**Kick-off: robot vacuum and mop**

A household brand that sells online wants a robot vacuum cleaner that also wipes the floor, for flats with hard floors and thin rugs. Plan for 50,000 a year. It is a lower-middle priced product: cost matters a great deal, but a returned robot eats the profit on several good ones.

**Size and mass.** The body is at most 360 mm across and 90 mm high, so that it passes under beds. The robot weighs under 3 kg.

**Cleaning.** It drives in orderly lanes at 0.25 m/s or more. It cleans at least 10 mm beyond the body on both sides, for skirting boards. It holds at least 350 ml of dust and 120 ml of water, and still drives properly with 0.25 kg of both on board.

**Floors.** It crosses door bars and rug edges 10 mm high, does not drive off stairs, and notices furniture at a touch of 5 N or less.

**Power.** Rated power is 25 W, with 2 hours of cleaning on a charge and a full recharge within 6 hours.

**It must fit the brand's existing accessories.**
- The dock gives 19 V at 0.6 A through two contacts 86 mm apart, 113 mm ahead of the body's centre and 10 to 11 mm above the floor.
- The mop holder has two clips. They need slots 3.5 by 9.5 mm at the mouth, with a 0.9 mm lead-in on the inner side, in a floor 2.5 mm thick, 215 mm between their inner edges and starting 48.5 mm behind the body's centre.

**Handling.** It survives a 0.8 m drop in its own carton. Owners clear hair from the main sweeping part without tools. A repair bench can change the battery with a screwdriver. IEC 60335-2-2 and UN 38.3 apply.

**Making it.** We assemble in house. Our regular suppliers mould plastics and rubber, die cast, stamp, turn, head, extrude, wind springs, convert foam and film, and populate circuit boards.

## Design

**What the floor asks of the drive**

The robot is planned at 2.7 kg. With 0.25 kg of dust and water it weighs 29 N, so a drive wheel carries up to 14.5 N. A 68 mm wheel that meets a 10 mm edge has the corner 24 mm ahead of its axle, so it needs 14.5 N × 24 mm = 0.35 N m for a moment. On the flat, 0.12 N m a wheel gives 3.5 N of pull, or 7 N for both. That is a quarter of the weight; the drag on thin rugs, with the roller turning, has still to be measured against it.

**A stack 80 mm high**

A round body with its wheels near the middle can turn on the spot beside a wall. I put the axle 5 mm behind the centre and make the body 326 mm across.

Height is the tighter limit. The underside is at 10 mm, level with the highest door bar, and suits the dock. Above the 2.5 mm floor stand the 37 mm battery pack, its cover, the main board at 54 mm with its plugs, and the top shell from 75 to 80 mm.

For orderly lanes I weigh a laser turret against a gyroscope with wheel counters. A turret of some 20 mm would bring the robot to 100 mm, over the limit, and it costs more. The gyroscope sits on the main board and adds no height.

The bin takes the rear and slides out backward. A bin lifted out through the top would need a large opening in the roof and would bring water over the electronics. The board stays in the front half.

**Wheels that follow the floor**

Fixed wheels are cheaper, but they lose their grip as soon as the belly or the roller's guard comes to rest on a bar. So each wheel sits on a trailing arm 50.4 mm long that drops 22 degrees, or 18 mm at the axle. The motor lies in a sleeve on the pivot axis, so it hardly moves and its wires only twist.

A tension spring pulls with 14.6 N, 23.9 mm above the pivot. That presses the tyre down with 14.6 × 23.9 / 49.5 = 7 N with the arm up, and with about 5 N at full drop.

Three spur stages of 10 to 38 teeth give 54.9 to 1. The motor's 3 mN m × 54.9 × 0.9³ gives the 0.12 N m. At 80 rpm the robot does 0.28 m/s. The motor's bridge allows 0.36 N m for short pulls. This puts 27 N on the last gear's teeth, 3.2 mm wide, or about 40 MPa in acetal. Acetal yields at about 60 MPa, so that is acceptable for moments, and needs a life test.

**Brushes**

One side brush would save a drive but reach only one skirting board. Two, each of 80 mm radius and 100.5 mm from the middle, sweep 361 mm. They use the wheels' motor size, pinions and cluster gears. A 10 mm bar met at a slant would strike a deep hub before the caster, so the hubs are flat and end 10.2 mm above the floor. Only the rubber sockets of the bristles hang lower, to about 8 mm, and they give way.

The main roller's bristles reach 1 mm below floor level. Its motor lies over the tunnel, and a toothed belt bridges 30.9 mm to a spur stage, 6.3 to 1 in all. A snap-in guard with two wires keeps rugs out of the bristles. It comes off by hand, and the roller then lifts out.

**One path for air, a closed room for water**

Dust goes through a throat 68 by 13 mm into the bin, then the air passes mesh, foam and a pleated filter. A flat duct over the roller leads to the fan, which stands beside the battery. A fan behind the bin would take the water's room. The air leaves through slots in the side walls. Foam 2 mm thick, squeezed into 1.4 mm, seals the bin's ports.

The water chamber is welded shut behind the dust room. Two felt wicks let the water out, and a 1 mm hole in the plug lets air in. There is no valve, so a filled robot also drips while parked. Someone could slip on the puddle, so before release the chamber needs a valve that opens only while the robot mops; how to drive it has to be worked out, and it adds cost.

**Keeping the nose down, and feeling ahead**

A full bin acts 110 mm behind the axle. Four steel plates over the caster, 0.15 kg together and 107 mm ahead of the axle, balance more than half of it; battery and board help with the rest.

A 10 mm edge would meet the bare caster roller 2.8 mm below its axle and need a push of 4.5 times the caster's load, so the steady 7 N would lift only 1.6 N. The caster's carrier therefore has a shoe ahead of the roller: four ribs that slope at 30 degrees, down to 4.2 mm above the floor. With a friction of 0.3 the slope takes (0.577 + 0.3) / (1 - 0.3 × 0.577) = 1.06 times the load. The roller then meets the edge 8.6 mm below its axle and takes 9.5 / 8.6 = 1.1 times, so 7 N lifts 6.4 N. The slope is part of a cone about the swivel, so that the edge does not push the caster round.

The bumper slides 4 mm on two posts, held by screws and washers. A leaf spring and two small sprung arms return it. The arms leave their light beams after about 1.5 mm, at an estimated 2 N.

Three infrared sensors look down, at the nose and 68 degrees to each side. The nose sensor is 47 mm ahead of the caster's contact. At 3 m/s² the robot stops in 0.28² / 6 = 13 mm. Nothing looks down at the rear, so the software must keep reversing short.

**Fifty thousand sets of plastics**

At this volume every rigid plastic part of our own is injection moulded, with 0.6 degrees of draft on most walls and walls of about 1.6 to 3.2 mm on the large parts. The chassis is one ABS moulding with its wells, screw posts and ribs, and needs three slides for the windows in its walls. Top shell and bumper take the knocks and are PC-ABS. Gears are acetal, and the bin is smoked polycarbonate so that its filling shows.

The arm cases are left and right handed, but their covers, gears and wheels fit both sides. Charging pads, leaf spring and nose plates are stamped, and the wheel axle is cold headed. Motors, battery, switches, bushes, belt, filter and screws are bought.

**Power and wiring**

The pack is 14.4 V and 2,500 mAh, or 36 Wh. The drives' peak currents add up to 2 × 0.49 + 2 × 0.65 + 2.9 + 0.9 = 6.1 A, so battery and switch get 10 A plugs. They also need an 8 A fuse, which is not in the model yet and must be added to the main board before release. Charging at 0.6 A and 16.8 V takes 10 W of the dock's 11.4 W. Keyed plugs stand along the board's edges, and the looms have slack at the wheel pivots and the bumper.

**Assembly and service**

The chassis takes pads, sensors, caster and nose plates first, then the roller unit, wheel arms, side drives and fan. Battery, bumper, main board, support rim, bay roof and bin follow. The top closes with eight screws from below. Roller, guard and side brushes go on last.

Each side brush is held by one screw, and the caster pulls out by hand. The battery lies under the main board, so changing it means removing top, rim, board and battery cover: eighteen screws.

**Check against the brief**

- Body size: met, 326 mm across and 80 mm high.
- Mass: met by estimate, 2.7 kg.
- Speed: met, 0.28 m/s.
- Orderly lanes: to be tested.
- Cleaning beyond the body: met, 17.5 mm on each side.
- Dust: met, over 400 ml (194 × 55 × 47 mm, less 65 ml for the filter tray).
- Water: met for room, about 150 ml. Holding it while parked: missed, until the chamber's valve and its drive are worked out; the model does not have them yet.
- Driving with 0.25 kg on board: to be tested, by weighing the caster's load.
- 10 mm edges: to be tested. The wheels' 0.36 N m barely exceeds the 0.35 N m needed, on estimated mass and gear losses, and the tyres need a grip of 24 / 24 = 1 at the edge; if a trial on a bar falls short, the bridge's current limit or the tyre's lugs must change. The brush hubs clear the edge by only 0.2 mm as drawn, so the tolerances from tyre to hub have to be added up, and the hubs raised if these take more. With the caster's shoe the steady 7 N lifts 6.4 N of caster load; that load has still to be weighed. Hard pulls also make the trailing arms lift the body.
- Stairs: to be tested, on dark floors above all.
- Touch: about 2 N by estimate, to be tested.
- Two hours at 25 W: missed. 36 Wh lasts 86 minutes; two hours needs the fan turned down to an average of 18 W or less. Cells of 3.5 Ah in the same size hold 50 Wh and would just reach two hours, with nothing in reserve, but they cost more and would take the recharge to 5.8 hours plus the final taper, so probably past the limit of 6. Before release the buyer must choose between these cells, with the longer recharge, and two hours at 18 W, and a timed run must show that the choice lasts.
- Recharge: 2.5 Ah / 0.6 A is 4.2 hours plus the final taper; to be tested.
- Dock contacts and mop slots: met, as given. The contacts are 86 mm apart, 113 mm ahead of the centre and 10.5 mm above the floor; the slots are 3.5 by 9.5 mm with a 0.9 mm lead-in, in a 2.5 mm floor, 215 mm apart and from 48.5 mm behind the centre.
- Carton drop, IEC 60335-2-2 and UN 38.3: to be tested.
- Hair without tools: met for the roller.
- Battery change with a screwdriver: met, but slow.
- Cost: not costed.

design.py (build123d, millimetres) builds the pieces and their assembly, and ends with product, the parts list, where each made piece names the folder of its shop programs. Its other words: bodies: what moves as one, the first standing still; joins: how the copies of a body hold; joints: a tree, each at 0 in the pose drawn; after: joints that move first; holds_by: the pair that keeps a setting, or hand, or load; stops: copies that meet at the end of a range; couples: gears, screws, belts and cables; followers: pushed along until they touch; rolls: how it runs on the floor; springs: their two ends; cables: drawn only; order: each copy with the way it comes from, and how far; show: about six seconds of the product at work; comes_out: pulls right out; along: threaded on before the wire is fixed; bends: pressed aside as the other moves; limbs: a latch, tab or flap that bends as part of its piece; yearly: how many are made in a year; spec: the ratings, loads, sizes and flows of such a product; drives: what moves each axis; tools: tool points with their payload. Part 1 of 4:

FILE: design.py
"""Robot vacuum and mop, 326 across and 80 high. The nose points to -y; the robot's left is +x."""
import functools
import math

from build123d import *


# ---- Mouldings and screws
WALL, THIN, DRAFT = 2.5, 2.0, 0.6
PILOT, CLEAR, BOSS = 2.3, 3.2, 6.0  # for 2.9 thread-forming screws
SMALL_PILOT, PC_PILOT, SMALL_CLEAR, SMALL_BOSS = 1.75, 1.87, 2.5, 4.8  # for 2.2 thread-forming screws
WASHER_T = 0.8  # ISO 7093 M3
SIDES = (1, -1)  # left, right

# ---- Body
RADIUS, HEIGHT = 163, 80
BELLY, LEDGE, SEAM = 10, 19, 72.3  # heights of the flat underside, the rim and the top shell's edge
FLOOR = BELLY + WALL
BELLY_R, RAMP_FRONT_R, RAMP_REAR_R, NOSE_R = 128, 145, 148, 152.5
GAP = 3.5  # bumper and rear wall each end this far from the middle
CHEEK_Y, NOSE_WALL = -24, 28  # the front wall is tall beside the gap and low ahead of it
TOWERS = [(s * x, y) for x, y in ((61, -29), (91.5, -74.5), (146, -8), (120, 93)) for s in SIDES]
TOWER_BORE, TOWER_D, TOWER_SEAT = 8, 12, 60
LABEL_W, LABEL_H, LABEL_Y, LABEL_T = 106, 51, -33.3, 0.2
PAD_X, PAD_Y, PAD_W, PAD_H, PAD_T, PAD_SINK = 43, -113, 21, 16, 0.5, 1
PAD_TAB_W, PAD_FOLD, PAD_TAB_Y, PAD_FRAME = 6, 3, 3, 3.2
MOP_SLOT, MOP_LEAD = (107.5, 111, 48.5, 58), 0.9  # the mop holder's clips go through, and catch on top of the floor
VENT_Y, VENT_COUNT, VENT_PITCH, VENT_W, VENT_Z = 25, 7, 5, 2.5, (32, 62)
VENT_IN = 153.5
SWITCH_ANGLE, SWITCH_Z, SWITCH_SEAT, SWITCH_WINDOW = 158, 53.5, 157.5, (27, 21)
SWITCH_FLANGE = RADIUS - 3.8 - SWITCH_SEAT
ROCKER_RIM, ROCKER_CUT, ROCKER_DEPTH, ROCKER_TABS = (21, 15), (19.2, 13), 12.5, (0, -7)
TOP_FRONT_R, LID_R, LID_T = 159, 146, 2.5
CEILING = HEIGHT - LID_T - WALL
BUTTON_AT, BUTTON_D, BUTTON_ROOT, BUTTON_Z, KEY_H = (0, -100), 20, -75, 69, 5
BUTTON_SCREWS = [(s * 5.5, BUTTON_ROOT + 3) for s in SIDES]
# Ribs on the floor of each side: from, to, top
RIBS = [((101, 93), (120, 93), 60), ((120, 93), (127.5, 98.8), 60), ((101, 83), (138, 83), 60), ((101, 108), (107, 108), 60), ((101, 75), (107, 75), 60), ((115, 47), (115, 83), 42),
        ((101, 69), (145, 69), 38), ((115, 55), (151, 55), 38), ((130, 55), (130, 83), 38),
        ((132, 37.5), (156.5, 37.5), 30), ((140, 16), (161, 16), 30), ((60.2, -17), (99, -17), 43), ((61, -29), (80, -29), 24), ((61, -29), (61, -17), 43),
        ((61, -29), (68, -66.5), 23), ((64.5, -47), (99, -47), 24), ((80, -17), (80, -67.2), 24), ((68, -66.5), (80, -66.5), 23), ((46, -88), (68, -66.5), 21),
        ((46, -88), (23, -98), 22), ((91.5, -74.5), (95.3, -62), 42), ((147, 13), (147, 43), 64)]  # the last is a baffle behind the vents

# ---- Cliff sensors
CLIFF_ANGLES, CLIFF_R, CLIFF_W, CLIFF_H, CLIFF_LENS = (0, 68, -68), 151, 22, 6, 1.5
CLIFF_SCREW, CLIFF_TOP, CLIFF_SLOT = 14.5, 28.4, (-2.7, 2.7, 4.4, 5.6)

# ---- Bumper
BUMPER_TRAVEL, BUMPER_IN, BUMPER_PART, BUMPER_TOP = 4, 160.2, 32, SEAM - 0.5
STRIP_TOP, STRIP_T, STRIP_IN = LEDGE - 0.3, 3, 151
STRIP_SCREW_R, STRIP_SCREW_ANGLES = 159.2, (16.4, 52, 85.3)
STRIP_STEP, STRIP_STEP_ANGLES = 1.8, (22, 42)
TONGUE_X, TONGUE_Y, TONGUE_W = 27, -140, 13
REST_X, REST_Y, REST_Z = 143.8, (-37, -32), BUMPER_PART - WALL / 2 - 0.2  # lugs that carry its ends
REST_RIB_X, REST_RIB_Y = (146, 150.4), (-39.2, -37)  # a rib carries the far lug when a slanting knock swings that end out and forward
VISOR_Z, VISOR_X, VISOR_T = (41, 60), 112, 1.3
EYES_Y, EYES_Z, EYES_SCREW = -149, 50.5, 42  # the sensor strip behind the visor
BAFFLE_T, BAFFLE_Y, RECEIVER_X = 1.8, -151.5, 3.2  # a fin between the two receivers tells left from right of the dock's beam
LEAF_T, LEAF_Y, LEAF_Z, LEAF_W, LEAF_ROOT, LEAF_ARM, LEAF_ANGLE, LEAF_BEND = 0.2, -146.5, 37, 6, 9, 26, 20, 2.3
LEAF_SCREW, LEAF_SEAT = (0, -131), 42.5
FEELER_AT, FEELER_Z, FEELER_T, FEELER_ANGLE, FEELER_TIP = (44, -134), 34, 3, 27, 2.5
RIM_R, RIM_Z, RIM_SPANS, RIM_SCREWS = (132, 155.6), (42, 66.5), (61, 79), [(75.5, -123), (125, -74)]  # the support rim
FEELER_SPRING_Y, FEELER_SEAT_X, FEELER_SPRING_L, FLAG_Y, FLAG_TOP = -119, 29, 13, -112, 49.5

# ---- Gears, shared by wheels and side brushes
MODULE, PINION, WHEEL, SHIFT, BACKLASH = 0.7, 10, 38, 0.3, 0.14
CENTRES = MODULE * (PINION + WHEEL) / 2
FACE, LAYER, FIRST_LAYER = 3.2, 3.5, 2.2
CLUSTER_FACE = 2.4  # leaves 0.7 between the wheels' faces with all their end float taken up
OUTPUT_Z = FIRST_LAYER + 2 * LAYER
CASE_R, CASE_WALL, CASE_FLOOR, CASE_DEPTH, COVER_T = 16, 1.7, 1.8, 12.6, 1.6
CASE_TOP = CASE_DEPTH + COVER_T
PIN_D, PIN_L, PIN_SEAT, PIN_VENT = 2, 14, 0.6, 1.2
SHAFT_D, SHAFT_L, SHAFT_AF, SHAFT_HEAD, SHAFT_TAIL = 2.97, 24, 5, 2.2, 1.9
KNURL_D, KNURL_L = 2.7, 12  # 2.9 over the crests, which pass the output gear and the bush
BUSH_D, BUSH_L, GEAR_HUB = 6, 6, 3.6
MOTOR_D, MOTOR_L, MOTOR_SCREW = 24.4, 30.8, 8.5  # 370 size
M3, M2_5 = (3, 0.5, 2.5), (2.5, 0.45, 3.5)  # tapped holes of the 370 and of the larger motors: diameter, pitch, depth
MOTOR_GRIP = 2.2  # under the motors' screws

# ---- Drive wheels
TYRE_D, TYRE_W, TYRE_X, AXLE_Y, LUGS, LUG_H, RIM_D = 68, 17, 111.5, 5, 20, 2.5, 58
ARM_X, ARM_L, ARM_TILT, ARM_DROP = 120.7, 3 * CENTRES, 11, 22
PIVOT_Y = AXLE_Y - ARM_L * math.cos(math.radians(ARM_TILT))
PIVOT_Z = TYRE_D / 2 + ARM_L * math.sin(math.radians(ARM_TILT))
ARM_AXES = [(k * CENTRES, 0) for k in range(4)]
ARM_SCREWS = [(-13.2, 0), (39, 17.6), (39, -17.6)]
SLEEVE_D, STUB_D = 28, 6
WELL_IN, WELL_STEP, WELL_OUT, WELL_FRONT, WELL_MID, WELL_REAR = 101, 124, 137.5, -36.6, 27, 45.3
HOOD_FRONT, HOOD_LOW, HOOD_TOP = -63, 62, 72.4
HOOD_SCREWS = [(95.3, -62), (95.3, -25.5), (129.6, 37.5), (143.3, -24)]
SPRING_X, SPRING_Z, SPRING_END_Y, SPRING_D, SPRING_WIRE = 130, 67.5, 21, 7, 0.8
SPRING_L = SPRING_END_Y - PIVOT_Y  # inside its hooks
ANCHOR_D, ANCHOR_T, ANCHOR_HOLE = 4.4, 2.4, 1.6  # the eyes that it is hooked in
ANCHOR_Z = SPRING_X - ARM_X - ANCHOR_T / 2
SWITCH_PEGS, SWITCH_T, SWITCH_PRESSED, SWITCH_SWING = 3.25, 5.8, 5.8, 10  # the levers switch at 6.4 and bottom at 5.8
# A spring finger on the arm drives the lever right home and then bends: it switches with 2.2 to spare, and presses with under 3 N
FINGER_T, FINGER_R, FINGER_TIP, FINGER_FACE, FINGER_BEND = 1.5, (19.7, 24.2), -13, 2, 1.6
DROP_SWITCH = (104.6, PIVOT_Y + FINGER_FACE - 0.2 - FINGER_BEND + SWITCH_PRESSED)

# ---- Side brushes
BRUSH_X, BRUSH_Y, BRUSH_R, BRUSH_POSE, DISH_R = 100.5, -96, 80, (81, 277), 33
BRUSH_Z, BRUSH_ARM_R, BRUSH_ARM_W, BRUSH_HUB_R, BRUSH_HUB_Z = 12.6, 27, 6, 11.7, (10.2, 15.9)  # the hub passes over a 10 mm door bar
SOCKET_L, SOCKET_W, SOCKET_T, SOCKET_DROOP = 6, 7.2, 4.8, 19  # unbent, the bristles would end 7 below the floor
SOCKET_R = BRUSH_ARM_R - SOCKET_L
BRUSH_SCREW_Z, BRUSH_RECESS = 12.1, 9
SIDE_TOP, SIDE_TURNS = 38.2, (163, 180, -70)  # top of the gear case; bearings from axis to axis
SIDE_MOUNTS = [(-34.5, 26.5), (11.5, -18), (-32.5, -29.5)]
SIDE_SCREWS = [(-48, 13.6), (-17.6, 22.3), (1, -17.5)]
SPINDLE_D, SPINDLE_BUSH_D, SPINDLE_BUSH_L, SPINDLE_BORE, SPINDLE_BOSS = 8, 12, 8, 3, 15.6
SPIGOT_X, SPIGOT_Y, SPIGOT_END, SLEEVE_R = 3, 2.4, 13.4, 5.5

# ---- Caster
CASTER_Y, CASTER_WELL, CASTER_ROOF, CASTER_TRAIL = -111, 49, 33, 7
CASTER_D, CASTER_END_D, CASTER_W, CARRIER_D, CARRIER_Z = 25.6, 19, 21.5, 45, (10.5, 30)
CARRIER_RIM, CARRIER_FLUTES, CASTER_AXLE_L = (47, 1.5), (-9, 0, 9), 36
SHOE_RIBS, SHOE_Y, SHOE_SLOPE = (-6.6, -2.2, 2.2, 6.6), (-19, -6.8), 30  # rides up a door bar ahead of the roller
STEM_D, STEM_Z, STEM_CLIP, STEM_TOP = 4, 27.2, 50.2, 52.5  # a long bearing keeps the swivel from binding
THRUST_D, THRUST_H = 7, 0.5  # the carrier bears on the well's roof with a narrow ring
STEM_BORE, STEM_MOUTH, STEM_LEAD, STEM_BOSS_TOP = STEM_D + 0.2, 5.2, 20, 51  # a cone at each end of the bore closes the grip ring
GRIP_D, GRIP_WIRE, GRIP_GROOVE, GRIP_GROOVE_W = 4.55, 0.4, 3.2, 0.5  # a pull closes the grip ring into its groove, and the caster comes out for cleaning
WEIGHT_X, WEIGHT_Y, WEIGHT_T, WEIGHT_PLATES, WEIGHT_SCREW, WEIGHT_NOTCH = 36, (-114, -90), 3, 4, (31, -101), 5.2

# ---- Roller and guard
ROLLER_X, ROLLER_Y, ROLLER_Z, ROLLER_POSE = -3, 27, 19.5, -110
ROLLER_R = ROLLER_Z + 1  # over the straight bristles, which so bear on the floor
CORE_L, CORE_D, CORE_BORE, RIB_R, RIB_BOW, RIB_STUD = 142, 18, 9.3, 14.5, 6.5, 3
RIB_NOTCH_W, RIB_NOTCH_R = 3, 12  # lets a knocked guard wire give way
CAP_KEY_W, CAP_KEY_R, CAP_KEY_L = 2, 6.8, 4
TUFT_D, TUFT_TIP_D, TUFT_PITCH, TUFT_START, TUFT_TWIST, TUFT_DEPTH = 2.2, 2.9, 3.5, 38, 1.8, 3.2
TUFT_BEND_L, TUFT_BEND = 7, 60  # the floor lays this much of each tuft back by this angle
GUARD = (-90, 84, 0.3, 66.9)
MOUTH, MOUTH_TABS, MOUTH_RELIEF = (-80, 74, 8.3, 47), (21, 33), 2.6
LIP_T, LIP_L, LIP_LEAN, LIP_TOP_Y = 1.5, 11, 18, 48.6  # the lip and the wall behind it are a ramp into the tunnel
GUARD_LOW, WIRE_X, WIRE_D, WIRE_Z, WIRE_Y, WIRE_BEND = 5.5, 30.5, 1.2, 3.9, (5.2, 50.8), 2
CLIP_X, CLIP_W, CLIP_Y, HOOK_X = 47.5, 17, (53, 65.6), 25
TUNNEL_R, TUNNEL_X, THROAT_W, THROAT_Z, THROAT_END = 21.5, (-80.6, 74), 68, (24, 37), 66
TUNNEL_SCREWS, TUNNEL_SEAT = [(-72, -6), (34, -6), (-94.5, 57.5), (89, 57.5)], 22
WIRE_HEAD_D, WIRE_HEAD_H, WIRE_SEAT, CLIP_LEG, CLIP_BARB = 1.9, 0.7, 11.6, 64, 0.85
BLOCK, BLOCK_X, BLOCK_LIP = 12, (-84.6, -77), 0.6
DRIVE_X, DRIVE_TEETH, PULLEYS, BELT_TEETH, BELT_PITCH, BELT_W, BELT_Z, BELT_LEAN = 82, 24, (42, 16), 61, 2, 4, 9.2, 35
DRIVE_FACE = 2.8  # leaves 0.6 to the pulley's flange with all end float taken up
DRIVE_SCREWS, DRIVE_MOUNTS, DRIVE_PILOT_L = [(18.3, 14), (-27, 26), (-6.5, 45.5)], [(-19.5, 4.5), (19.5, 4.5)], 6.6

# ---- Fan, battery and main board
FAN_AT, FAN_Z, FAN_TOP, VOLUTE_R, VOLUTE_OFF, EYE_D = (21, -43), 34, 52, 33, (-1, -2.3), 26
IMPELLER_D, IMPELLER_Z, BLADES, BLADE_H, BLADE_GROOVE = 52, 38.6, 9, 8.8, 0.5
FAN_MOUNT_R, FAN_MOUNT_ANGLES, FAN_SCREW_ANGLES = 42, (45, 135, 280), (5, 148, 243)
GROMMET_HOLE, GROMMET_BORE, GROMMET_T, GROMMET_SQUEEZE = 6, 4, 1.5, 0.4  # each flange is as thick as the ear between them
DUCT_W, DUCT_Z, DUCT_END = 46, (54, 62), 66.3
BATTERY_AT, BATTERY_W, BATTERY_L, BATTERY_PAD = (-34.2, -45), 37, 70, 1.5
BATTERY_SCREWS, BATTERY_SEAT = [(-59, -48), (-9.4, -76)], 24
BOARD_Z, BOARD_T = 54, 1.6
BOARD_SCREWS = [(15, -121), (-15, -121), (46, -88), (-46, -88)]
BOARD_OUTLINE = [(-59, -127), (59, -127), (59, -81), (-17, -81), (-17, -6), (-53, -6), (-53, -38), (-59, -38)]
SERIES = {"PH": (2, 7.6, 4.8, 1.95, 2), "XH": (2.5, 11.5, 6.1, 2.45, 3), "VH": (3.96, 15.4, 9.4, 1.95, 10)}  # JST side-entry sockets: pitch, depth, height, end wall, amperes
# Series, poles, middle of the mouth on the board's edge, turn
SOCKETS = {"battery": ("VH", 3, (-34.5, -6), 180), "switch": ("VH", 2, (-46, -6), 180), "roller": ("XH", 2, (12, -81), 180), "bin": ("PH", 2, (-23.5, -6), 180),
           "left dock": ("PH", 2, (40, -127), 0), "right dock": ("PH", 2, (-40, -127), 0), "left brush": ("PH", 2, (59, -105), 90), "right brush": ("PH", 2, (-59, -105), -90),
           "left wheel": ("PH", 8, (30, -81), 180), "right wheel": ("PH", 8, (-59, -58), -90), "fan": ("PH", 4, (-7, -81), 180), "eyes": ("PH", 7, (-27.5, -127), 0),
           "nose cliff": ("PH", 4, (5, -127), 0), "left cliff": ("PH", 4, (59, -116), 90), "right cliff": ("PH", 4, (-59, -116), -90)}
PLUG_KINDS, PLUG_OUT = sorted({socket[:2] for socket in SOCKETS.values()}), 2
BEAM_X, SOUNDER_AT, BOARD_COVER_Z, BOARD_CUP = 46, (-24, -43.5), (62.2, 65.8), 7.4
BOARD_COVER = BOARD_OUTLINE[:5] + [(-27.5, -6), (-27.5, -22.5), (-53, -22.5)] + BOARD_OUTLINE[6:]  # notched round the two tall plugs

# ---- Bin
BIN_X, BIN_FRONT, BIN_FLARE, BIN_TOP, BAY_WALL = 99, 71.4, ((99, 121), (104, 125.6)), 64, (67.2, 70)
BIN_RAIL, BIN_RAIL_W, TANK_Y, DRIP_AT, FILL_AT, FILL_D = 61.6, 3, 128, (78.5, 137), (50, 141), 10
ROOF_Z, ROOF_REAR, ROOF_SCREWS = 66.6, 126, [(s * 107.5, y) for y in (75, 108) for s in SIDES]
LATCH_W, LATCH_Y, LATCH_POST_Y, LATCH_SEAT, LATCH_LEDGE, LATCH_LIFT = 51, (122.5, 143.5), 135, 21, 30, 2
LATCH_RECESS_W, LATCH_RECESS_H, LATCH_RECESS_DEPTH, LATCH_RECESS_DRAFT = 6, 2, 0.5, 3
HOOK_NOSE, HOOK_W, CATCH_TOP, HOOK_GATE, LATCH_KEY = 117.6, 12, 70.4, 75.3, 1.6
TANK_R, TANK_LAND, TANK_VENT = 160.3, 1.3, 1  # the room's rear wall, the ledge on it that the cover is welded to, and the plug's air hole
TANK_RIBS, TANK_RINGS = (11, 21.5), (33, 136)  # bearings of the ribs on the rear rim, and the place of the rings beside the latch
TRAY_X, TRAY_Y, TRAY_Z, TRAY_STOP, TRAY_GRIP = 45, (74.5, 108), (39, 60.6), 1, (8, 85, 101)  # lifted over its stops, it slides back from under the hinge
MESH_T, FOAM_T, HEPA_T = 0.5, 3, 9.5
HINGE_Y, HINGE_Z, LID_REAR = 75, 63, 115
LID_FINGER_W, LID_FINGER_L, LID_CATCH, LID_CATCH_Y = 2.2, 17, 0.8, (35.5, 39.5)
BIN_MAGNET, MAGNET_D, MAGNET_T, REED = (-13, 122), 4, 2, (5, 14, 4)  # the magnet lies under the rear end of the reed switch
REED_AT = (BIN_MAGNET[0], BIN_MAGNET[1] - REED[1] / 2)
GASKET_T = 2


# ---- Outlines and features
def polar(r, angle, at=(0, 0)):
    return at[0] + r * math.cos(math.radians(angle)), at[1] + r * math.sin(math.radians(angle))


def lean(height, draft=DRAFT):
    """How far a drafted wall moves in over this height."""
    return height * math.tan(math.radians(draft))


def both(*points):
    return [(s * x, y) for s in SIDES for x, y in points]


def rect(x0, x1, y0, y1, r=0):
    with BuildSketch() as sketch:
        with Locations(((x0 + x1) / 2, (y0 + y1) / 2)):
            RectangleRounded(abs(x1 - x0), abs(y1 - y0), r) if r else Rectangle(abs(x1 - x0), abs(y1 - y0))
    return sketch.sketch


def disc(d, *places):
    with BuildSketch() as sketch:
        with Locations(*(places or [(0, 0)])):
            Circle(d / 2)
    return sketch.sketch


def outline(*points, r=0):
    """A closed outline; a pair of points is an arc through the first to the second; r rounds the corners."""
    edges, last = [], points[0]
    for point in (*points[1:], points[0]):
        if isinstance(point[0], tuple):
            edges.append(Edge.make_three_point_arc(last, *point))
            last = point[1]
        elif math.dist(point, last) > 1e-6:
            edges.append(Edge.make_line(last, point))
            last = point
    face = Face(Wire(edges))
    face = face if face.normal_at().Z > 0 else -face
    return Sketch([face.fillet_2d(r, face.vertices()) if r else face])


def hull(*circles):
    """The outline round circles (x, y, r), given anticlockwise."""
    ways = [math.degrees(math.atan2(b[1] - a[1], b[0] - a[0]) - math.acos((a[2] - b[2]) / math.dist(a[:2], b[:2]))) for a, b in zip(circles, circles[1:] + circles[:1])]
    points = []
    for k, (x, y, r) in enumerate(circles):
        start, sweep = ways[k - 1], (ways[k] - ways[k - 1]) % 360
        points += [polar(r, start, (x, y)), (polar(r, start + sweep / 2, (x, y)), polar(r, start + sweep, (x, y)))]
    return outline(*points)


def bar(a, b, width):
    return Pos(*a) * Rot(0, 0, bearing(a, b)) * rect(0, math.dist(a, b), -width / 2, width / 2)


def bearing(a, b):
    return math.degrees(math.atan2(b[1] - a[1], b[0] - a[0]))


def paired(sketch):
    """An outline and its mirror image on the other side."""
    return sketch + sketch.mirror(Plane.YZ)


def drafted(sketch, z0, z1, draft=DRAFT, on=Plane.XY):
    """The outline at z0, extruded to z1 and narrowing on its way by the draft."""
    solids = []
    for face in sketch.faces():
        solid = Solid.extrude(face.moved(Pos(0, 0, z0)), (0, 0, z1 - z0))
        if draft:
            flanks = [f for f in solid.faces() if abs(f.normal_at().Z) < 0.5]
            solid = solid.draft(flanks, Plane((0, 0, z0), z_dir=(0, 0, z1 - z0)), draft)
        solids.append(solid.moved(on.location))
    return Part(solids)


def pad(sketch, z0, z1, draft=DRAFT, on=Plane.XY, mode=Mode.ADD):
    add(drafted(sketch, z0, z1, draft, on), mode=mode)


def pocket(sketch, mouth, floor, draft=DRAFT, on=Plane.XY):
    pad(sketch, mouth, floor, draft, on, Mode.SUBTRACT)


def holes(d, places, z0, z1, on=Plane.XY):
    pocket(disc(d, *places), z0, z1, 0, on)


def pilots(d, places, mouth, floor, on=Plane.XY):
    """Drafted holes for thread-forming screws."""
    pocket(disc(d + 2 * lean(3), *places), mouth, floor, on=on)


def press_seat(d, places, mouth, floor, grip=3, draft=DRAFT):
    """A hole that grips at its floor, behind a drafted lead-in."""
    lead = abs(floor - mouth) - grip
    holes(d, places, mouth, floor)
    pocket(disc(d + 2 * lean(lead, draft) + 0.02, *places), mouth, mouth + math.copysign(lead, floor - mouth), draft)


def turned(*profile):
    """The profile (r, z), revolved about z."""
    return Solid.revolve(outline(*profile).face().moved(Plane.XZ.location), 360, Axis.Z)


def bosses(places, z0, z1, d=BOSS, pilot=PILOT, depth=None):
    """Screw bosses, d across at their top z1, cored as deep as a pin can go."""
    pad(disc(d + 2 * lean(abs(z1 - z0)), *places), z0, z1)
    pilots(pilot, places, z1, z1 - math.copysign(depth or min(abs(z1 - z0) - 1, 8 * pilot), z1 - z0))


def radial(angle):
    """A plane that faces outward at this angle from +x; its y is the height."""
    return Plane((0, 0, 0), (*polar(1, angle + 90), 0), (*polar(1, angle), 0))


ACROSS = Plane.YZ  # outlines (y, z), extruded along x
FORWARD = Plane.XZ  # outlines (x, z), extruded toward the nose


def teeth(count, shift):
    """Involute gear, 20 degrees, with a tooth on +x."""
    pitch, pressure = MODULE * count / 2, math.radians(20)
    base, tip, root = pitch * math.cos(pressure), pitch + MODULE * (0.95 + shift), pitch - MODULE * (1.25 - shift)
    involute = lambda a: math.tan(a) - a
    thick = MODULE * (math.pi / 2 + 2 * shift * math.tan(pressure)) - BACKLASH / 2
    half = lambda r: math.degrees(thick / 2 / pitch + involute(pressure) - involute(math.acos(min(base / r, 1))))
    foot = max(base, root)
    mid, points = (foot + tip) / 2, []
    for k in range(count):
        flank = lambda r, side: polar(r, 360 * k / count + side * half(r))
        points += [flank(root, -1), flank(foot, -1), (flank(mid, -1), flank(tip, -1)), flank(tip, 1), (flank(mid, 1), flank(foot, 1)), flank(root, 1)]
    return outline(*points)


def hexagon(across_flats):
    return outline(*[polar(across_flats / math.sqrt(3), 60 * k) for k in range(6)])


def other_hand(part, about):
    with BuildPart() as mirrored:
        add(part.mirror(about))
    return mirrored.part


# ---- Chassis
BRUSHES = both((BRUSH_X, BRUSH_Y))
STRIP_SCREWS = both(*[polar(STRIP_SCREW_R, a - 90) for a in STRIP_SCREW_ANGLES])
FAN_MOUNTS = [polar(FAN_MOUNT_R, a, FAN_AT) for a in FAN_MOUNT_ANGLES]
FAN_WASHER_Z = FAN_Z + 2 * GROMMET_T - GROMMET_SQUEEZE
CLIFFS = [Rot(0, 0, a) * Pos(0, -CLIFF_R) for a in CLIFF_ANGLES]
CLIFF_SCREWS = [tuple((place * Pos(s * CLIFF_SCREW, 0)).position)[:2] for place in CLIFFS for s in SIDES]
BULGE = ((5, BELLY), (23, 6.3), ((29, 6.1), (39, BELLY)))  # under the roller's gear


def ramp(rim_r, lift=0):
    """All that lies under the belly, the ramp and the rim."""
    return turned((0, -5), (0, BELLY + lift), (BELLY_R, BELLY + lift), (rim_r, LEDGE + lift), (RADIUS + 9, LEDGE + lift), (RADIUS + 9, -5))


def underside(lift=0):
    """All that lies under the chassis' skin, or under a face lifted into its floor."""
    wide = 0.6 * lift
    with BuildPart() as below:
        add(ramp(RAMP_FRONT_R, lift))
        if not lift:
            pocket(rect(-200, 200, GAP, 200), -6, 30, 0)
            add(ramp(RAMP_REAR_R))
        with Locations(*BRUSHES):
            add(turned((0, 0), (0, LEDGE + lift), (20 + wide / 2, LEDGE + lift), ((27.5 + wide, 16 + lift * 0.9), (DISH_R + wide + 0.3, BELLY - 0.5 + lift)), (DISH_R + wide + 0.3, 0)))
        pocket(Pos(0, lift * 0.8) * outline(*BULGE, (39, 14), (5, 14)), GUARD[1] - 1, WELL_IN + 1 - 1.6 * lift, 0, ACROSS)
    return below.part


def well_outline(grow=0, front=WELL_FRONT, r=0):
    a, b, c = WELL_IN - grow, WELL_STEP + grow, WELL_OUT + grow
    return outline((a, front), (c, front), (c, WELL_MID + grow), (b, WELL_MID + grow), (b, WELL_REAR + grow), (a, WELL_REAR + grow), r=r)


def guard_outline(grow=0):
    x0, x1, y0, y1 = GUARD[0] - grow, GUARD[1] + grow, GUARD[2] - grow, GUARD[3] + grow
    return outline((x0, y0 + 6), (x0 + 11, y0), (x1 - 4.5, y0), (x1, y0 + 3.5), (x1, y1), (x0, y1))


def bay_outline(grow, front):
    (x0, y0), (x1, y1) = BIN_FLARE
    side = [(x0 + grow, front), (x0 + grow, y0 - grow / 2), (x1 + grow, y1 - grow / 2), (x1 + grow, RADIUS + 5)]
    return outline(*side, *[(-x, y) for x, y in side[::-1]])


# The inlet from the roller and the outlet to the fan, seen from the nose
THROAT_PORT = rect(ROLLER_X - THROAT_W / 2, ROLLER_X + THROAT_W / 2, *THROAT_Z, 1)
DUCT_PORT = rect(-DUCT_W / 2, DUCT_W / 2, DUCT_Z[0], DUCT_Z[1] - 1, 1)


def air_ports():
    return THROAT_PORT + DUCT_PORT


def vent_slots():
    return Sketch() + [Pos(VENT_Y + (k - VENT_COUNT // 2) * VENT_PITCH, 0) * rect(-VENT_W / 2, VENT_W / 2, *VENT_Z, 1) for k in range(VENT_COUNT)]


def switch_window(grow=0, top=SEAM - SWITCH_Z - 0.1):
    """A notch in the rear wall, open to the seam; its origin is the switch's middle."""
    w, h = SWITCH_WINDOW[0] / 2 + grow, SWITCH_WINDOW[1] / 2 + grow
    return outline((-w, -h), (w, -h), (w + lean(top + h), top), (-w - lean(top + h), top))


@functools.cache
def make_chassis():
    rear = rect(-200, 200, GAP, 200)
    rim = disc(2 * NOSE_R) + (disc(2 * RADIUS) & rear)
    tabs = Sketch() + [place * outline((-18.5, 3), (-18.5, 0), (-14, -4.3), (14, -4.3), (18.5, 0), (18.5, 3)) for place in CLIFFS]
    rest_ribs = paired(rect(*REST_RIB_X, *REST_RIB_Y))
    base, deck = BELLY + 1, LEDGE + WALL
    with BuildPart() as chassis:
        # Floor
        pad(rim + tabs + rest_ribs + disc(31.4, *BRUSHES), 4, 25, 0)
        add(underside(WALL), mode=Mode.INTERSECT)
        # Rear wall with its cheeks, and the low wall behind the bumper
        pad((rim - disc(2 * NOSE_R - 6.2) - (disc(2 * RADIUS - 6.4) & Pos(0, 3.1) * rear)) & rect(-200, 200, CHEEK_Y, 200), deck, SEAM)
        nose = disc(2 * NOSE_R - 0.6) - disc(2 * NOSE_R - 5)
        pad((nose & rect(-200, 200, -200, CHEEK_Y + 1)) - disc(2 * CASE_R + 3, *BRUSHES), deck - 1, NOSE_WALL)
        pad((disc(2 * NOSE_R - 0.9) - disc(2 * NOSE_R - 4.7)) & rect(-200, 200, REST_Y[0] - 1.3, CHEEK_Y), NOSE_WALL - 0.5, REST_Z)
        pad(rest_ribs, deck, REST_Z)
        # Wheel wells: walls, a cradle for the arm's sleeve and a bearing for its stub
        well = well_outline(2.8, HOOD_FRONT) - well_outline(0.1, HOOD_FRONT - 1) - rect(WELL_STEP, 145, -70, PIVOT_Y + 4.5)
        pad(paired(well + rect(ARM_X + CASE_TOP + 0.1, WELL_OUT + 0.5, PIVOT_Y - 5.4, PIVOT_Y + 6.5) + rect(WELL_OUT + 1, 142, -12, -4)), base, PIVOT_Z)
        slope = math.radians(ARM_TILT + ARM_DROP)
        stop_y = WELL_FRONT - 1
        pad(paired(rect(ARM_X + 1, ARM_X + 6, stop_y - 2, stop_y)), base, PIVOT_Z - (stop_y - PIVOT_Y) * math.tan(slope) - CASE_R / math.cos(slope))
        # Bin bay
        bay = (bay_outline(3.3, BAY_WALL[0]) & disc(2 * RADIUS - 3)) - bay_outline(0.2, BAY_WALL[1] + 0.2)
        pad(bay, base, BIN_RAIL - 0.1)
        pad(rect(-BIN_X - 2, BIN_X + 2, BAY_WALL[0] + lean(50), BAY_WALL[1]), base + 50, ROOF_Z)
        # Ribs, and the battery's well
        for a, b, top in RIBS:
            pad(paired(bar(a, b, 1.3 + 2 * lean(top - BELLY))), base, top)
        w, l = BATTERY_W / 2 + 1.2, BATTERY_L / 2 + 1.2
        well = [((-w, -31), (-w, -9)), ((-w, 25), (-w, 33)), ((w, -25), (w, 27)), ((-6, -l), (12, -l)), ((-16, l), (-7, l)), ((7, l), (16, l))]
        pad(Pos(*BATTERY_AT) * (Sketch() + [bar(a, b, 1.8) for a, b in well]), base, BATTERY_SEAT - 0.2)
        # A wall round the fan's motor, open for its lead, and tied to the fan's bosses
        ring = disc(46) - disc(42.6) - bar(polar(10, 228), polar(30, 228), 12)
        pad(Pos(*FAN_AT) * (ring + [bar(polar(22, a), polar(FAN_MOUNT_R, a), 1.7) for a in FAN_MOUNT_ANGLES]), base, FAN_Z - 4)
        # Screw towers, caster well, cliff sensor housings
        pad(disc(TOWER_D, *TOWERS), base, TOWER_SEAT + WALL)
        pad(disc(CASTER_WELL + 2 * WALL, (0, CASTER_Y)), base, CASTER_ROOF + WALL)
        pad(disc(9, (0, CASTER_Y)), CASTER_ROOF, STEM_BOSS_TOP)
        pad(Sketch() + [place * (rect(-13, 13, -4.1, 4.1) + rect(-17, 17, -2.6, 2.6, 2)) for place in CLIFFS], deck - 1, CLIFF_TOP)
        # Seats of the feelers' springs, and shoulders under tongues and feelers
        seat = rect(FEELER_SEAT_X - 2, FEELER_SEAT_X + 4.5, FEELER_SPRING_Y - 4.2, FEELER_SPRING_Y + 4.2) - rect(FEELER_SEAT_X + 0.25, FEELER_SEAT_X + 5, FEELER_SPRING_Y - 2.2, FEELER_SPRING_Y + 2.2)
        pad(paired(seat + rect(FEELER_SEAT_X - 5, FEELER_SEAT_X, FEELER_SPRING_Y - 1, FEELER_SPRING_Y + 4.2)), base, FEELER_Z + 4.5)
        for (x, y), top in (((TONGUE_X, TONGUE_Y), REST_Z), (FEELER_AT, FEELER_Z - 0.2)):
            pad(paired(rect(x - 5.5, x + 5.5, y - 0.9, y + 0.9)), base, top)
        pad(paired(rect(TONGUE_X - 0.8, TONGUE_X + 0.8, TONGUE_Y - 9, FEELER_SPRING_Y - 3)), base, REST_Z)  # takes the bumper's knocks
        # Bosses
        pad(paired(Sketch() + [hull((x, y, 2.6), (x + reach, y, 2.6)) - well_outline(1, HOOD_FRONT - 9) for (x, y), reach in zip(HOOD_SCREWS, (6, 6, -7, -6))] + rect(143, 149, -26.6, -21.4)), base, PIVOT_Z)
        pilots(SMALL_PILOT, both(*HOOD_SCREWS), PIVOT_Z, PIVOT_Z - 14)
        for (x, y), depth in zip(SIDE_MOUNTS, (23.6, 14.6, 17.8)):
            bosses(both((BRUSH_X + x, BRUSH_Y - y)), base, SIDE_TOP - THIN, depth=depth)
        bosses(TUNNEL_SCREWS, base, TUNNEL_SEAT, depth=9)
        pad(disc(BOSS + 0.2, *FAN_MOUNTS), base, FAN_Z - GROMMET_T)
        pad(disc(GROMMET_BORE + 0.05, *FAN_MOUNTS), FAN_Z - GROMMET_T, FAN_WASHER_Z)  # the screws tighten on these, not on the grommets
        pilots(SMALL_PILOT, FAN_MOUNTS, FAN_WASHER_Z, FAN_WASHER_Z - 14)
        bosses(both(WEIGHT_SCREW), base, CASTER_ROOF + WALL)
        bosses(BATTERY_SCREWS, base, BATTERY_SEAT)
        bosses(ROOF_SCREWS, base, ROOF_Z, SMALL_BOSS - 0.6, SMALL_PILOT)
        bosses(both(*RIM_SCREWS), base, RIM_Z[1], SMALL_BOSS - 0.6, SMALL_PILOT)
        bosses(BOARD_SCREWS[:2], CASTER_ROOF + 1, BOARD_Z, SMALL_BOSS, SMALL_PILOT)
        bosses(BOARD_SCREWS[2:], base, BOARD_Z, SMALL_BOSS - 0.4, SMALL_PILOT)
        bosses([LEAF_SCREW], CASTER_ROOF + 1, LEAF_SEAT, SMALL_BOSS, SMALL_PILOT)
        bosses(both((TONGUE_X, TONGUE_Y)), base, BUMPER_PART + WALL / 2 + 0.2, depth=13)
        bosses(both(FEELER_AT), base, FEELER_Z + FEELER_T + 0.2, depth=16)
        pilots(SMALL_PILOT, CLIFF_SCREWS, CLIFF_TOP, CLIFF_TOP - 7.2)
        # The skin underneath, and what is let into it
        add(underside(), mode=Mode.SUBTRACT)
        pad(disc(30, *BRUSHES) - disc(26, *BRUSHES), LEDGE + 1, LEDGE - 3)
        pocket(paired(rect(PAD_X - 15.5, PAD_X + 16, PAD_Y - 22, PAD_Y + 14, 4)), BELLY - 1, BELLY + PAD_SINK, 10)
        frame = rect(-PAD_W / 2 - PAD_FRAME, PAD_W / 2 + PAD_FRAME, -PAD_H / 2 - PAD_FRAME, PAD_H / 2 + PAD_FRAME, 2)
        add(drafted(paired(Pos(PAD_X, PAD_Y) * frame), BELLY + 7, BELLY + PAD_SINK - 0.4) & underside(WALL - 0.5))
        pocket(paired(Pos(PAD_X, PAD_Y) * rect(-PAD_W / 2 - 0.2, PAD_W / 2 + 0.2, -PAD_H / 2 - 0.2, PAD_H / 2 + 0.2, 1.2)), BELLY - 1, BELLY + PAD_SINK, 0)
        pocket(Sketch() + [place * rect(*CLIFF_SLOT, 0.5) for place in CLIFFS], LEDGE - 1, LEDGE + 1.2, 0)
        pocket(rect(-LABEL_W / 2 - 0.4, LABEL_W / 2 + 0.4, LABEL_Y - LABEL_H / 2 - 0.4, LABEL_Y + LABEL_H / 2 + 0.4, 3.4), BELLY - 1, BELLY + LABEL_T, 0)
        x0, x1, y0, y1 = MOP_SLOT
        pocket(paired(outline((x0, BELLY), (x1, BELLY), (x1, FLOOR), (x0 + MOP_LEAD, FLOOR), (x0 + MOP_LEAD, BELLY + MOP_LEAD))), -y0, -y1, 0, FORWARD)
        pocket(disc(TOWER_BORE, *TOWERS), BELLY - 1, TOWER_SEAT)
        pocket(disc(CASTER_WELL, (0, CASTER_Y)), BELLY - 1, CASTER_ROOF)
        pocket(Sketch() + [place * rect(-CLIFF_W / 2 - 0.1, CLIFF_W / 2 + 0.1, -CLIFF_H / 2 - 0.1, CLIFF_H / 2 + 0.1, 2) for place in CLIFFS], LEDGE - 1, LEDGE + CLIFF_LENS, 0)
        # Openings
        pocket(Sketch() + [place * paired(rect(0.7, 10, -2.4, 2.4, 1)) for place in CLIFFS], CLIFF_TOP + 1, LEDGE)
        pocket(paired(well_outline(r=1.5)), deck, 4, 0)
        pocket(guard_outline(0.29), FLOOR + 1, 4, 0)
        pad(bay_outline(0.4, BAY_WALL[1]), BELLY - 1, SEAM + 1, -DRAFT, mode=Mode.SUBTRACT)
        holes(CLEAR, TOWERS, TOWER_SEAT - 1, TOWER_SEAT + WALL)
        holes(STEM_BORE, [(0, CASTER_Y)], CASTER_ROOF - 1, STEM_BOSS_TOP)
        for mouth, way in ((CASTER_ROOF, 1), (STEM_BOSS_TOP, -1)):
            pocket(disc(STEM_MOUTH, (0, CASTER_Y)), mouth, mouth + way * 2, STEM_LEAD)
        holes(SPINDLE_BOSS + 0.6, BRUSHES, LEDGE - 1, deck + 1)
        pocket(paired(Sketch() + [Pos(PAD_X + s * (PAD_W / 2 + PAD_T), PAD_Y + PAD_TAB_Y) * rect(-0.6, 0.6, -PAD_TAB_W / 2 - 0.05, PAD_TAB_W / 2 + 0.05) for s in SIDES]), BELLY, FLOOR + 2, 0)
        for s in SIDES:
            holes(SLEEVE_D + 0.3, [(PIVOT_Y, PIVOT_Z)], s * (WELL_IN - 3.5), s * (WELL_IN + 1), ACROSS)
            holes(STUB_D + 0.2, [(PIVOT_Y, PIVOT_Z)], s * (WELL_OUT - 4), s * (WELL_OUT + 2), ACROSS)
            pocket(vent_slots(), s * (RADIUS + 1), s * VENT_IN, on=ACROSS)
        pocket(Pos(0, SWITCH_Z) * switch_window(0, HEIGHT - SWITCH_Z), RADIUS + 1, RADIUS - 5, 0, radial(SWITCH_ANGLE))
        pocket(air_ports(), -BAY_WALL[1] - 1, -BAY_WALL[0] + 1, 0, FORWARD)
    return chassis.part


def make_nose_weight():
    """One of a stack of plates: with a full bin and tank they keep the caster on the floor."""
    with BuildPart() as plate:
        pad(rect(-WEIGHT_X, WEIGHT_X, *WEIGHT_Y, 3), 0, WEIGHT_T, 0)
        pocket(rect(-WEIGHT_NOTCH, WEIGHT_NOTCH, CASTER_Y - 10, CASTER_Y + WEIGHT_NOTCH, 2), 0, WEIGHT_T, 0)
        holes(3.4, both(WEIGHT_SCREW), 0, WEIGHT_T)
    return plate.part


def make_label():
    with BuildPart() as label:
        with BuildSketch():
            RectangleRounded(LABEL_W, LABEL_H, 3)
        extrude(amount=LABEL_T)
    return label.part


def pad_with(tab):
    """A plate with a tab bent up at each end; tab: its section above the bend."""
    edge, w = PAD_W / 2, PAD_TAB_W / 2
    with BuildPart() as plate:
        pad(rect(-edge, edge, -PAD_H / 2, PAD_H / 2, 1), 0, PAD_T, 0)
        bend = Pos(0, 2 * PAD_T) * ((disc(4 * PAD_T) - disc(2 * PAD_T)) & rect(0, 2, -2, 0))
        pad(paired(Pos(edge, 0) * (bend + tab)), -PAD_TAB_Y - w, w - PAD_TAB_Y, 0, FORWARD)
    return plate.part


def make_charging_pad():
    """Its tabs go up through the floor and are folded over."""
    floor = PAD_T + WALL - PAD_SINK
    fold = Pos(0, floor - PAD_T) * ((disc(4 * PAD_T) - disc(2 * PAD_T)) & rect(0, 2, 0, 2))
    return pad_with(rect(PAD_T, 2 * PAD_T, 2 * PAD_T, floor - PAD_T) + fold + rect(-PAD_FOLD, 0, floor, floor + PAD_T))


def make_cliff_window():
    with BuildPart() as window:
        with BuildSketch():
            RectangleRounded(CLIFF_W, CLIFF_H, 1.9)
        extrude(amount=CLIFF_LENS)
    return window.part


def make_switch_panel():
    """Sinks the power switch under the wall's face; z = 0 is the switch's seat."""
    (w, h), (cut_w, cut_h) = [size / 2 + 1.2 for size in ROCKER_RIM], [size / 2 for size in ROCKER_CUT]
    with BuildPart() as panel:
        pad(switch_window(-0.08), SWITCH_FLANGE, RADIUS - 0.9 - SWITCH_SEAT)
        pad(switch_window(1.5), SWITCH_FLANGE, 0.2)
        pad(rect(-w - 1.6, w + 1.6, -h - 1.6, h + 1.6, 2), 0.2, -1.5)
        pocket(rect(-w, w, -h, h, 0.8), 6, 0, 2)
        pocket(rect(-w, w, h + 1.7, SEAM - SWITCH_Z - 1.9, 0.8), 0.2, SWITCH_FLANGE + 1.1, 2)
        pocket(rect(-cut_w, cut_w, -cut_h, cut_h), 1, -2, 0)  # cut-out of a 21 x 15 rocker switch
    return panel.part


# ---- Top
def crown(r, top, edge):
    return turned((0, SEAM), (r, SEAM), (r - 0.1, top - edge), ((r - 0.1 - 0.3 * edge, top - 0.29 * edge), (r - 0.1 - edge, top)), (0, top))


def make_top_shell():
    rear_r = RADIUS - lean(SEAM - LEDGE)
    with BuildPart() as shell:
        add(crown(rear_r, HEIGHT, 5) & drafted(rect(-200, 200, GAP + 0.5, 200), SEAM, HEIGHT + 1))
        add(crown(TOP_FRONT_R, HEIGHT, 5))
        room = (crown(rear_r - WALL, HEIGHT - WALL, 2.6) & drafted(rect(-200, 200, GAP + 3, 200), SEAM, HEIGHT)) + crown(TOP_FRONT_R - WALL, HEIGHT - WALL, 2.6)
        add(room - drafted(disc(2 * LID_R + 5), HEIGHT, CEILING, 10), mode=Mode.SUBTRACT)
        bosses(TOWERS, HEIGHT - 1.5, TOWER_SEAT + WALL, depth=13)
        pocket(disc(2 * LID_R + 0.6), HEIGHT, HEIGHT - LID_T, 2)
        for r in (25, 50, 80):  # stiffening rings and spokes
            pad(disc(2 * r + 1.5) - disc(2 * r - 1.5), CEILING + 0.5, CEILING - 1.5)
        pad(Sketch() + [bar(polar(25, a), polar(LID_R, a), 1.5) for a in range(15, 360, 30)], CEILING + 0.5, CEILING - 1.5)
        props = (disc(2 * RIM_R[0] + 8) - disc(2 * RIM_R[0] + 4.4)) & rect(-112, 112, -200, 0)  # stand on the support rim and the bay's roof
        pad(props, CEILING + 0.5, RIM_Z[1] + WALL + 0.1)
        pad(paired(rect(26, BIN_X, BAY_WALL[0] + 0.6, BAY_WALL[0] + 2.4)), CEILING + 0.5, ROOF_Z + THIN + 0.1)
        pad(paired(Sketch() + [bar(polar(153, a), polar(rear_r - 2.3, a), 1.5) for a in (8, 14, 30, 42)]), HEIGHT - WALL + 0.1, SEAM - 6)  # fins that locate it in the rear wall
        pad(paired(rect(DROP_SWITCH[0] - 3, DROP_SWITCH[0] + 3, DROP_SWITCH[1] - 3, DROP_SWITCH[1] - 1.2)), CEILING + 0.5, HOOD_LOW + SWITCH_T + 0.2)  # these keep the switches on their pegs
        bosses(BUTTON_SCREWS, CEILING + 1, BUTTON_Z + 1.2, SMALL_BOSS, SMALL_PILOT, 6.2)
        holes(BUTTON_D + 0.8, [BUTTON_AT], HEIGHT, SEAM)
        pocket(rect(-HOOK_W / 2 - 1.4, HOOK_W / 2 + 1.4, 155, RADIUS), SEAM, HOOK_GATE)  # lets the bin's hook out
    return shell.part


def make_top_plate():
    with BuildPart() as plate:
        Cylinder(LID_R, LID_T, align=(Align.CENTER, Align.CENTER, Align.MIN))
        chamfer(plate.edges().group_by(Axis.Z)[-1], 0.5)
        holes(BUTTON_D + 0.8, [BUTTON_AT], 0, LID_T)
    return plate.part


def make_button():
    """A cap on two spring arms; its stem stands over the board's key."""
    (x, y), arm = BUTTON_AT, BUTTON_Z + 1.2
    with BuildPart() as button:
        pad(paired(rect(3.5, 6.5, y + 5, BUTTON_ROOT)) + rect(-9, 9, BUTTON_ROOT, BUTTON_ROOT + 6, 2), BUTTON_Z, arm, 0)
        pad(disc(BUTTON_D, BUTTON_AT), BUTTON_Z, HEIGHT)
        fillet(button.edges().group_by(Axis.Z)[-1], 1)
        pocket(disc(BUTTON_D - 3.2, BUTTON_AT), BUTTON_Z, HEIGHT - 1.6)
        pad(disc(3.2, BUTTON_AT), HEIGHT - 1, BOARD_Z + BOARD_T + KEY_H + 0.05)
        holes(SMALL_CLEAR, BUTTON_SCREWS, BUTTON_Z, arm)
    return button.part


# ---- Bumper
def visor_skin(depth):
    """The bumper's outer face above its parting line, less this depth."""
    return drafted(disc(2 * (RADIUS - depth)), BUMPER_PART, BUMPER_TOP)


def eye_windows(inset=0):
    return paired(rect(BAFFLE_T / 2 + inset, 52 - inset, VISOR_Z[0] + 2 + inset, VISOR_Z[1] - 2 - inset, 2 - inset))


def make_bumper():
    ring = (disc(2 * RADIUS) - disc(2 * BUMPER_IN)) & rect(-200, 200, -200, -GAP)
    slot = paired(rect(TONGUE_X - BOSS / 2 - 0.25, TONGUE_X + BOSS / 2 + 0.25, TONGUE_Y - BUMPER_TRAVEL - BOSS / 2 - 0.05, TONGUE_Y + BOSS / 2 + 0.05, 3))
    with BuildPart() as bumper:
        pad(ring, BUMPER_PART, BUMPER_TOP)
        pad(ring, BUMPER_PART, STRIP_TOP)
        tongues = paired(rect(TONGUE_X - TONGUE_W / 2, TONGUE_X + TONGUE_W / 2, -170, TONGUE_Y + TONGUE_W / 2, 6) + rect(REST_X, 170, *REST_Y, 1)) & disc(2 * RADIUS - 3)
        pad(tongues - slot, BUMPER_PART - WALL / 2, BUMPER_PART + WALL / 2, 0)
        bosses(STRIP_SCREWS, BUMPER_PART, STRIP_TOP, SMALL_BOSS, SMALL_PILOT, 11.5)
        pad(rect(-BAFFLE_T / 2, BAFFLE_T / 2, -BUMPER_IN - 1, BAFFLE_Y), BUMPER_PART, VISOR_Z[1] - 2)
        add(drafted(rect(-VISOR_X, VISOR_X, *VISOR_Z, 4), 100, 170, 0, FORWARD) - visor_skin(VISOR_T), mode=Mode.SUBTRACT)  # the visor's seat
        pocket(eye_windows(), 140, 170, 0, FORWARD)
    return bumper.part


def make_visor():
    """Dark window with the sensor strip's posts; z points forward, y up."""
    upright = FORWARD.location.inverse()
    with BuildPart() as visor:
        add(upright * (visor_skin(0) - visor_skin(VISOR_T - 0.05)))
        pad(rect(0.2 - VISOR_X, VISOR_X - 0.2, VISOR_Z[0] + 0.2, VISOR_Z[1] - 0.2, 3.8), 100, 170, 0, mode=Mode.INTERSECT)
        add(drafted(eye_windows(0.3), 100, 170, 0) & upright * (visor_skin(0.5) - visor_skin(2.4)))  # thicker where it spans the windows
        add(drafted(disc(SMALL_BOSS, *both((EYES_SCREW, EYES_Z))), 160, -EYES_Y) & upright * visor_skin(0.5))
        pilots(PC_PILOT, both((EYES_SCREW, EYES_Z)), -EYES_Y, -EYES_Y + 6.2)
    return visor.part


def make_support_rim():
    """Backs the bumper's upper edge at the end of its travel, and shuts the nose behind it."""
    (inner, outer), (low, top) = RIM_R, RIM_Z
    middle, nose = [outline((0, 0), polar(400, -90 - span), (0, -400), polar(400, span - 90)) for span in RIM_SPANS]
    with BuildPart() as rim:
        pad((disc(2 * NOSE_R + 2) - disc(2 * NOSE_R - 3.4)) & nose, top, low)
        pocket(rect(-56, 56, -170, -130), low, VISOR_Z[1])  # room for the sensor strip
        pad(((disc(2 * outer) - disc(2 * inner)) & middle) + ((disc(2 * outer) - disc(2 * NOSE_R - 11)) & nose), top, top + WALL, 0)  # narrow beside the wheels
        holes(SMALL_CLEAR, both(*RIM_SCREWS), top, top + WALL)
    return rim.part

def make_bumper_strip():
    notch = outline((-19.5, 3), (-19.5, -0.5), (-14, -8.5), (14, -8.5), (19.5, -0.5), (19.5, 3), r=1)
    with BuildPart() as strip:
        add(turned((STRIP_IN, STRIP_TOP), (STRIP_IN, STRIP_TOP - STRIP_T + 0.6), (STRIP_IN + 0.6, STRIP_TOP - STRIP_T), (RADIUS - 0.8, STRIP_TOP - STRIP_T), (RADIUS - 0.15, STRIP_TOP - STRIP_T + 0.6), (RADIUS - 0.15, STRIP_TOP)))
        pocket(rect(-200, 200, -GAP - 0.15, 200) + [place * notch for place in CLIFFS] + disc(39, *BRUSHES), STRIP_TOP, BELLY, 0)
        pocket(paired(disc(2 * (STRIP_IN + STRIP_STEP)) & outline((0, 0), *[polar(200, a - 90) for a in STRIP_STEP_ANGLES])), BELLY, STRIP_TOP - STRIP_T + 1.2, 0)
        holes(SMALL_CLEAR, STRIP_SCREWS, STRIP_TOP, BELLY)
        holes(4.5, STRIP_SCREWS, STRIP_TOP - 1.2, BELLY)
    return strip.part


def make_leaf_spring():
    """Two arms that lean forward on the bumper, and a tab bent back over the caster well; y = 0 is its back."""
    outer, middle = LEAF_BEND + LEAF_T, (LEAF_ROOT, -LEAF_BEND - LEAF_T)
    heel, toe, half = polar(outer, 90 - LEAF_ANGLE, middle), polar(LEAF_BEND, 90 - LEAF_ANGLE, middle), 90 - LEAF_ANGLE / 2
    arm = outline((0, 0), (LEAF_ROOT, 0), (polar(outer, half, middle), heel), polar(LEAF_ARM, -LEAF_ANGLE, heel), polar(LEAF_ARM, -LEAF_ANGLE, toe), toe, (polar(LEAF_BEND, half, middle), (LEAF_ROOT, -LEAF_T)), (0, -LEAF_T))
    seat, screw = LEAF_SEAT - LEAF_Z, LEAF_SCREW[1] - LEAF_Y
    with BuildPart() as leaf:
        pad(paired(arm), -LEAF_W / 2, LEAF_W / 2, 0)
        bend = Pos(LEAF_BEND, seat - LEAF_BEND) * ((disc(2 * outer) - disc(2 * LEAF_BEND)) & rect(-5, 0, 0, 5))
        pad(bend + rect(-LEAF_T, 0, 0, seat - LEAF_BEND) + rect(LEAF_BEND, screw + 4, seat, seat + LEAF_T), -3.5, 3.5, 0, ACROSS)
        holes(SMALL_CLEAR, [(0, screw)], seat - 1, seat + 1)
    return leaf.part


@functools.cache
def make_left_feeler():
    """The bumper turns it, and its flag leaves the light beam."""
    tip = polar(BUMPER_IN + 0.02 - FEELER_TIP, FEELER_ANGLE - 90, (-FEELER_AT[0], -FEELER_AT[1]))
    flag = FLAG_Y - FEELER_AT[1]
    with BuildPart() as feeler:
        pad(hull((0, 0, 3.5), (*tip, FEELER_TIP)) + disc(10.5) + rect(-2, 2, 0, flag) + rect(-2.5, 3.5, flag - 1, flag + 1), 0, FEELER_T, 0)
        pad(rect(-2.4, 3.4, flag - 0.9, flag + 0.9), FEELER_T, FLAG_TOP - FEELER_Z)
        pad(disc(2.8, (FEELER_SPRING_Y - FEELER_AT[1], FEELER_T / 2)), -1, -5, 0, ACROSS)
        holes(BOSS + 0.3, [(0, 0)], 0, FEELER_T)
    return feeler.part


def make_right_feeler():
    return other_hand(make_left_feeler(), Plane.YZ)


# ---- Gears and their cases; z = 0 is the motor's seat
def make_pinion():
    with BuildPart() as pinion:
        extrude(teeth(PINION, SHIFT), LAYER)
        holes(1.96, [(0, 0)], 0, LAYER)
    return pinion.part


def make_cluster_gear():
    with BuildPart() as gear:
        extrude(teeth(WHEEL, -SHIFT), CLUSTER_FACE)
        extrude(teeth(PINION, SHIFT), FACE + LAYER)
        pocket(disc(21) - disc(6.4), 0, 0.8, 5)
        holes(PIN_D + 0.12, [(0, 0)], 0, FACE + LAYER)
    return gear.part


def make_output_gear():
    with BuildPart() as gear:
        extrude(teeth(WHEEL, -SHIFT), FACE)
        pad(disc(5.4), 0, -GEAR_HUB)
        pocket(disc(21) - disc(9.4), FACE, FACE - 1.2, 5)
        pocket(hexagon(SHAFT_AF + 0.05), FACE, FACE - SHAFT_HEAD, 0)
        holes(SHAFT_D - 0.03, [(0, 0)], -GEAR_HUB, FACE)
    return gear.part


def axle_profile(collar):
    r, seat, top = SHAFT_D / 2, KNURL_D / 2, SHAFT_HEAD + SHAFT_TAIL
    return [(0, -SHAFT_L), (seat - 0.3, -SHAFT_L), (seat, 0.3 - SHAFT_L), (seat, KNURL_L - SHAFT_L), (r, KNURL_L - SHAFT_L + 0.3), *collar, (r, top - 0.2), (r - 0.2, top), (0, top)]


def make_drive_shaft():
    """The wheel's axle: a hexagon collar keys it to the output gear, a knurl on its thinner end to the wheel; its tail runs in the cover."""
    with BuildPart() as shaft:
        add(turned(*axle_profile([])))
        extrude(hexagon(SHAFT_AF), SHAFT_HEAD)
    return shaft.part


def case_tub(shape, screws, ears=None):
    """Floor, wall and screw columns of a gear case; shape(inset) gives its outline."""
    pad(shape(0) + disc(SMALL_BOSS + 0.3, *screws), 0, CASE_DEPTH, 1)
    pocket(shape(CASE_WALL - 0.2) - disc(SMALL_BOSS - 0.7, *screws), CASE_DEPTH, CASE_FLOOR, 1)
    if ears:
        pad(ears - shape(1), 0, THIN)
    pilots(SMALL_PILOT, screws, CASE_DEPTH, CASE_FLOOR)


def case_cover(shape, screws, pins):
    pad(shape(0.1) + disc(SMALL_BOSS + 0.3, *screws), CASE_DEPTH, CASE_TOP, 0)
    holes(SMALL_CLEAR, screws, CASE_DEPTH, CASE_TOP)
    pad(disc(4.8, *pins), CASE_TOP, CASE_TOP + 1.2)  # caps that shut the pins in
    holes(PIN_D + 0.05, pins, CASE_DEPTH, PIN_SEAT + PIN_L + 0.05)
    holes(PIN_VENT, pins, CASE_DEPTH, CASE_TOP + 2)


def motor_screws(axes, r=MOTOR_SCREW):
    return [polar(r, bearing(axes[0], axes[1]) + 90 * s, axes[0]) for s in SIDES]


def motor_seat(axes, boss, thread, r=MOTOR_SCREW):
    pad(disc(thread[0] + 2.8, *motor_screws(axes, r)), 1, MOTOR_GRIP, 0)
    holes(boss + 0.1, axes[:1], 0, MOTOR_GRIP)
    holes(thread[0] + 0.3, motor_screws(axes, r), 0, MOTOR_GRIP)


def train_seats(axes):
    """The motor's seat and the two pins' bosses in a case's floor."""
    for k, top in ((1, FIRST_LAYER - 0.1), (2, FIRST_LAYER + LAYER - 0.1)):
        pad(disc(4.8, axes[k]), 1, top, 1)
    holes(PIN_D - 0.03, axes[1:2], PIN_SEAT, FIRST_LAYER)
    press_seat(PIN_D - 0.03, axes[2:3], top, PIN_SEAT)
    holes(PIN_VENT, axes[1:3], 0, FIRST_LAYER)
    motor_seat(axes, 6.2, M3)


def train_spacer(axes):
    """The sleeve on a cover that keeps the first gear in its layer."""
    pad(disc(4.8, axes[1]) - disc(PIN_D + 0.05, axes[1]), CASE_DEPTH, FIRST_LAYER + FACE + LAYER + 0.2)


# ---- Wheel arms
def arm_shape(inset):
    return hull((0, 0, CASE_R - inset), (ARM_L, 0, CASE_R - inset))


ARM_EYE = (-ANCHOR_HOLE / 2, SPRING_Z - PIVOT_Z)


def arm_mast():
    """Stands upright over the pivot, and ends in the spring's eye."""
    x, y = ARM_EYE
    mast = outline((6, 12), (0, 19.5), (0, y), (x, y + 1), (-10, y), (-12.5, 7)) + disc(ANCHOR_D, ARM_EYE)
    return Rot(0, 0, ARM_TILT) * mast - arm_shape(1)
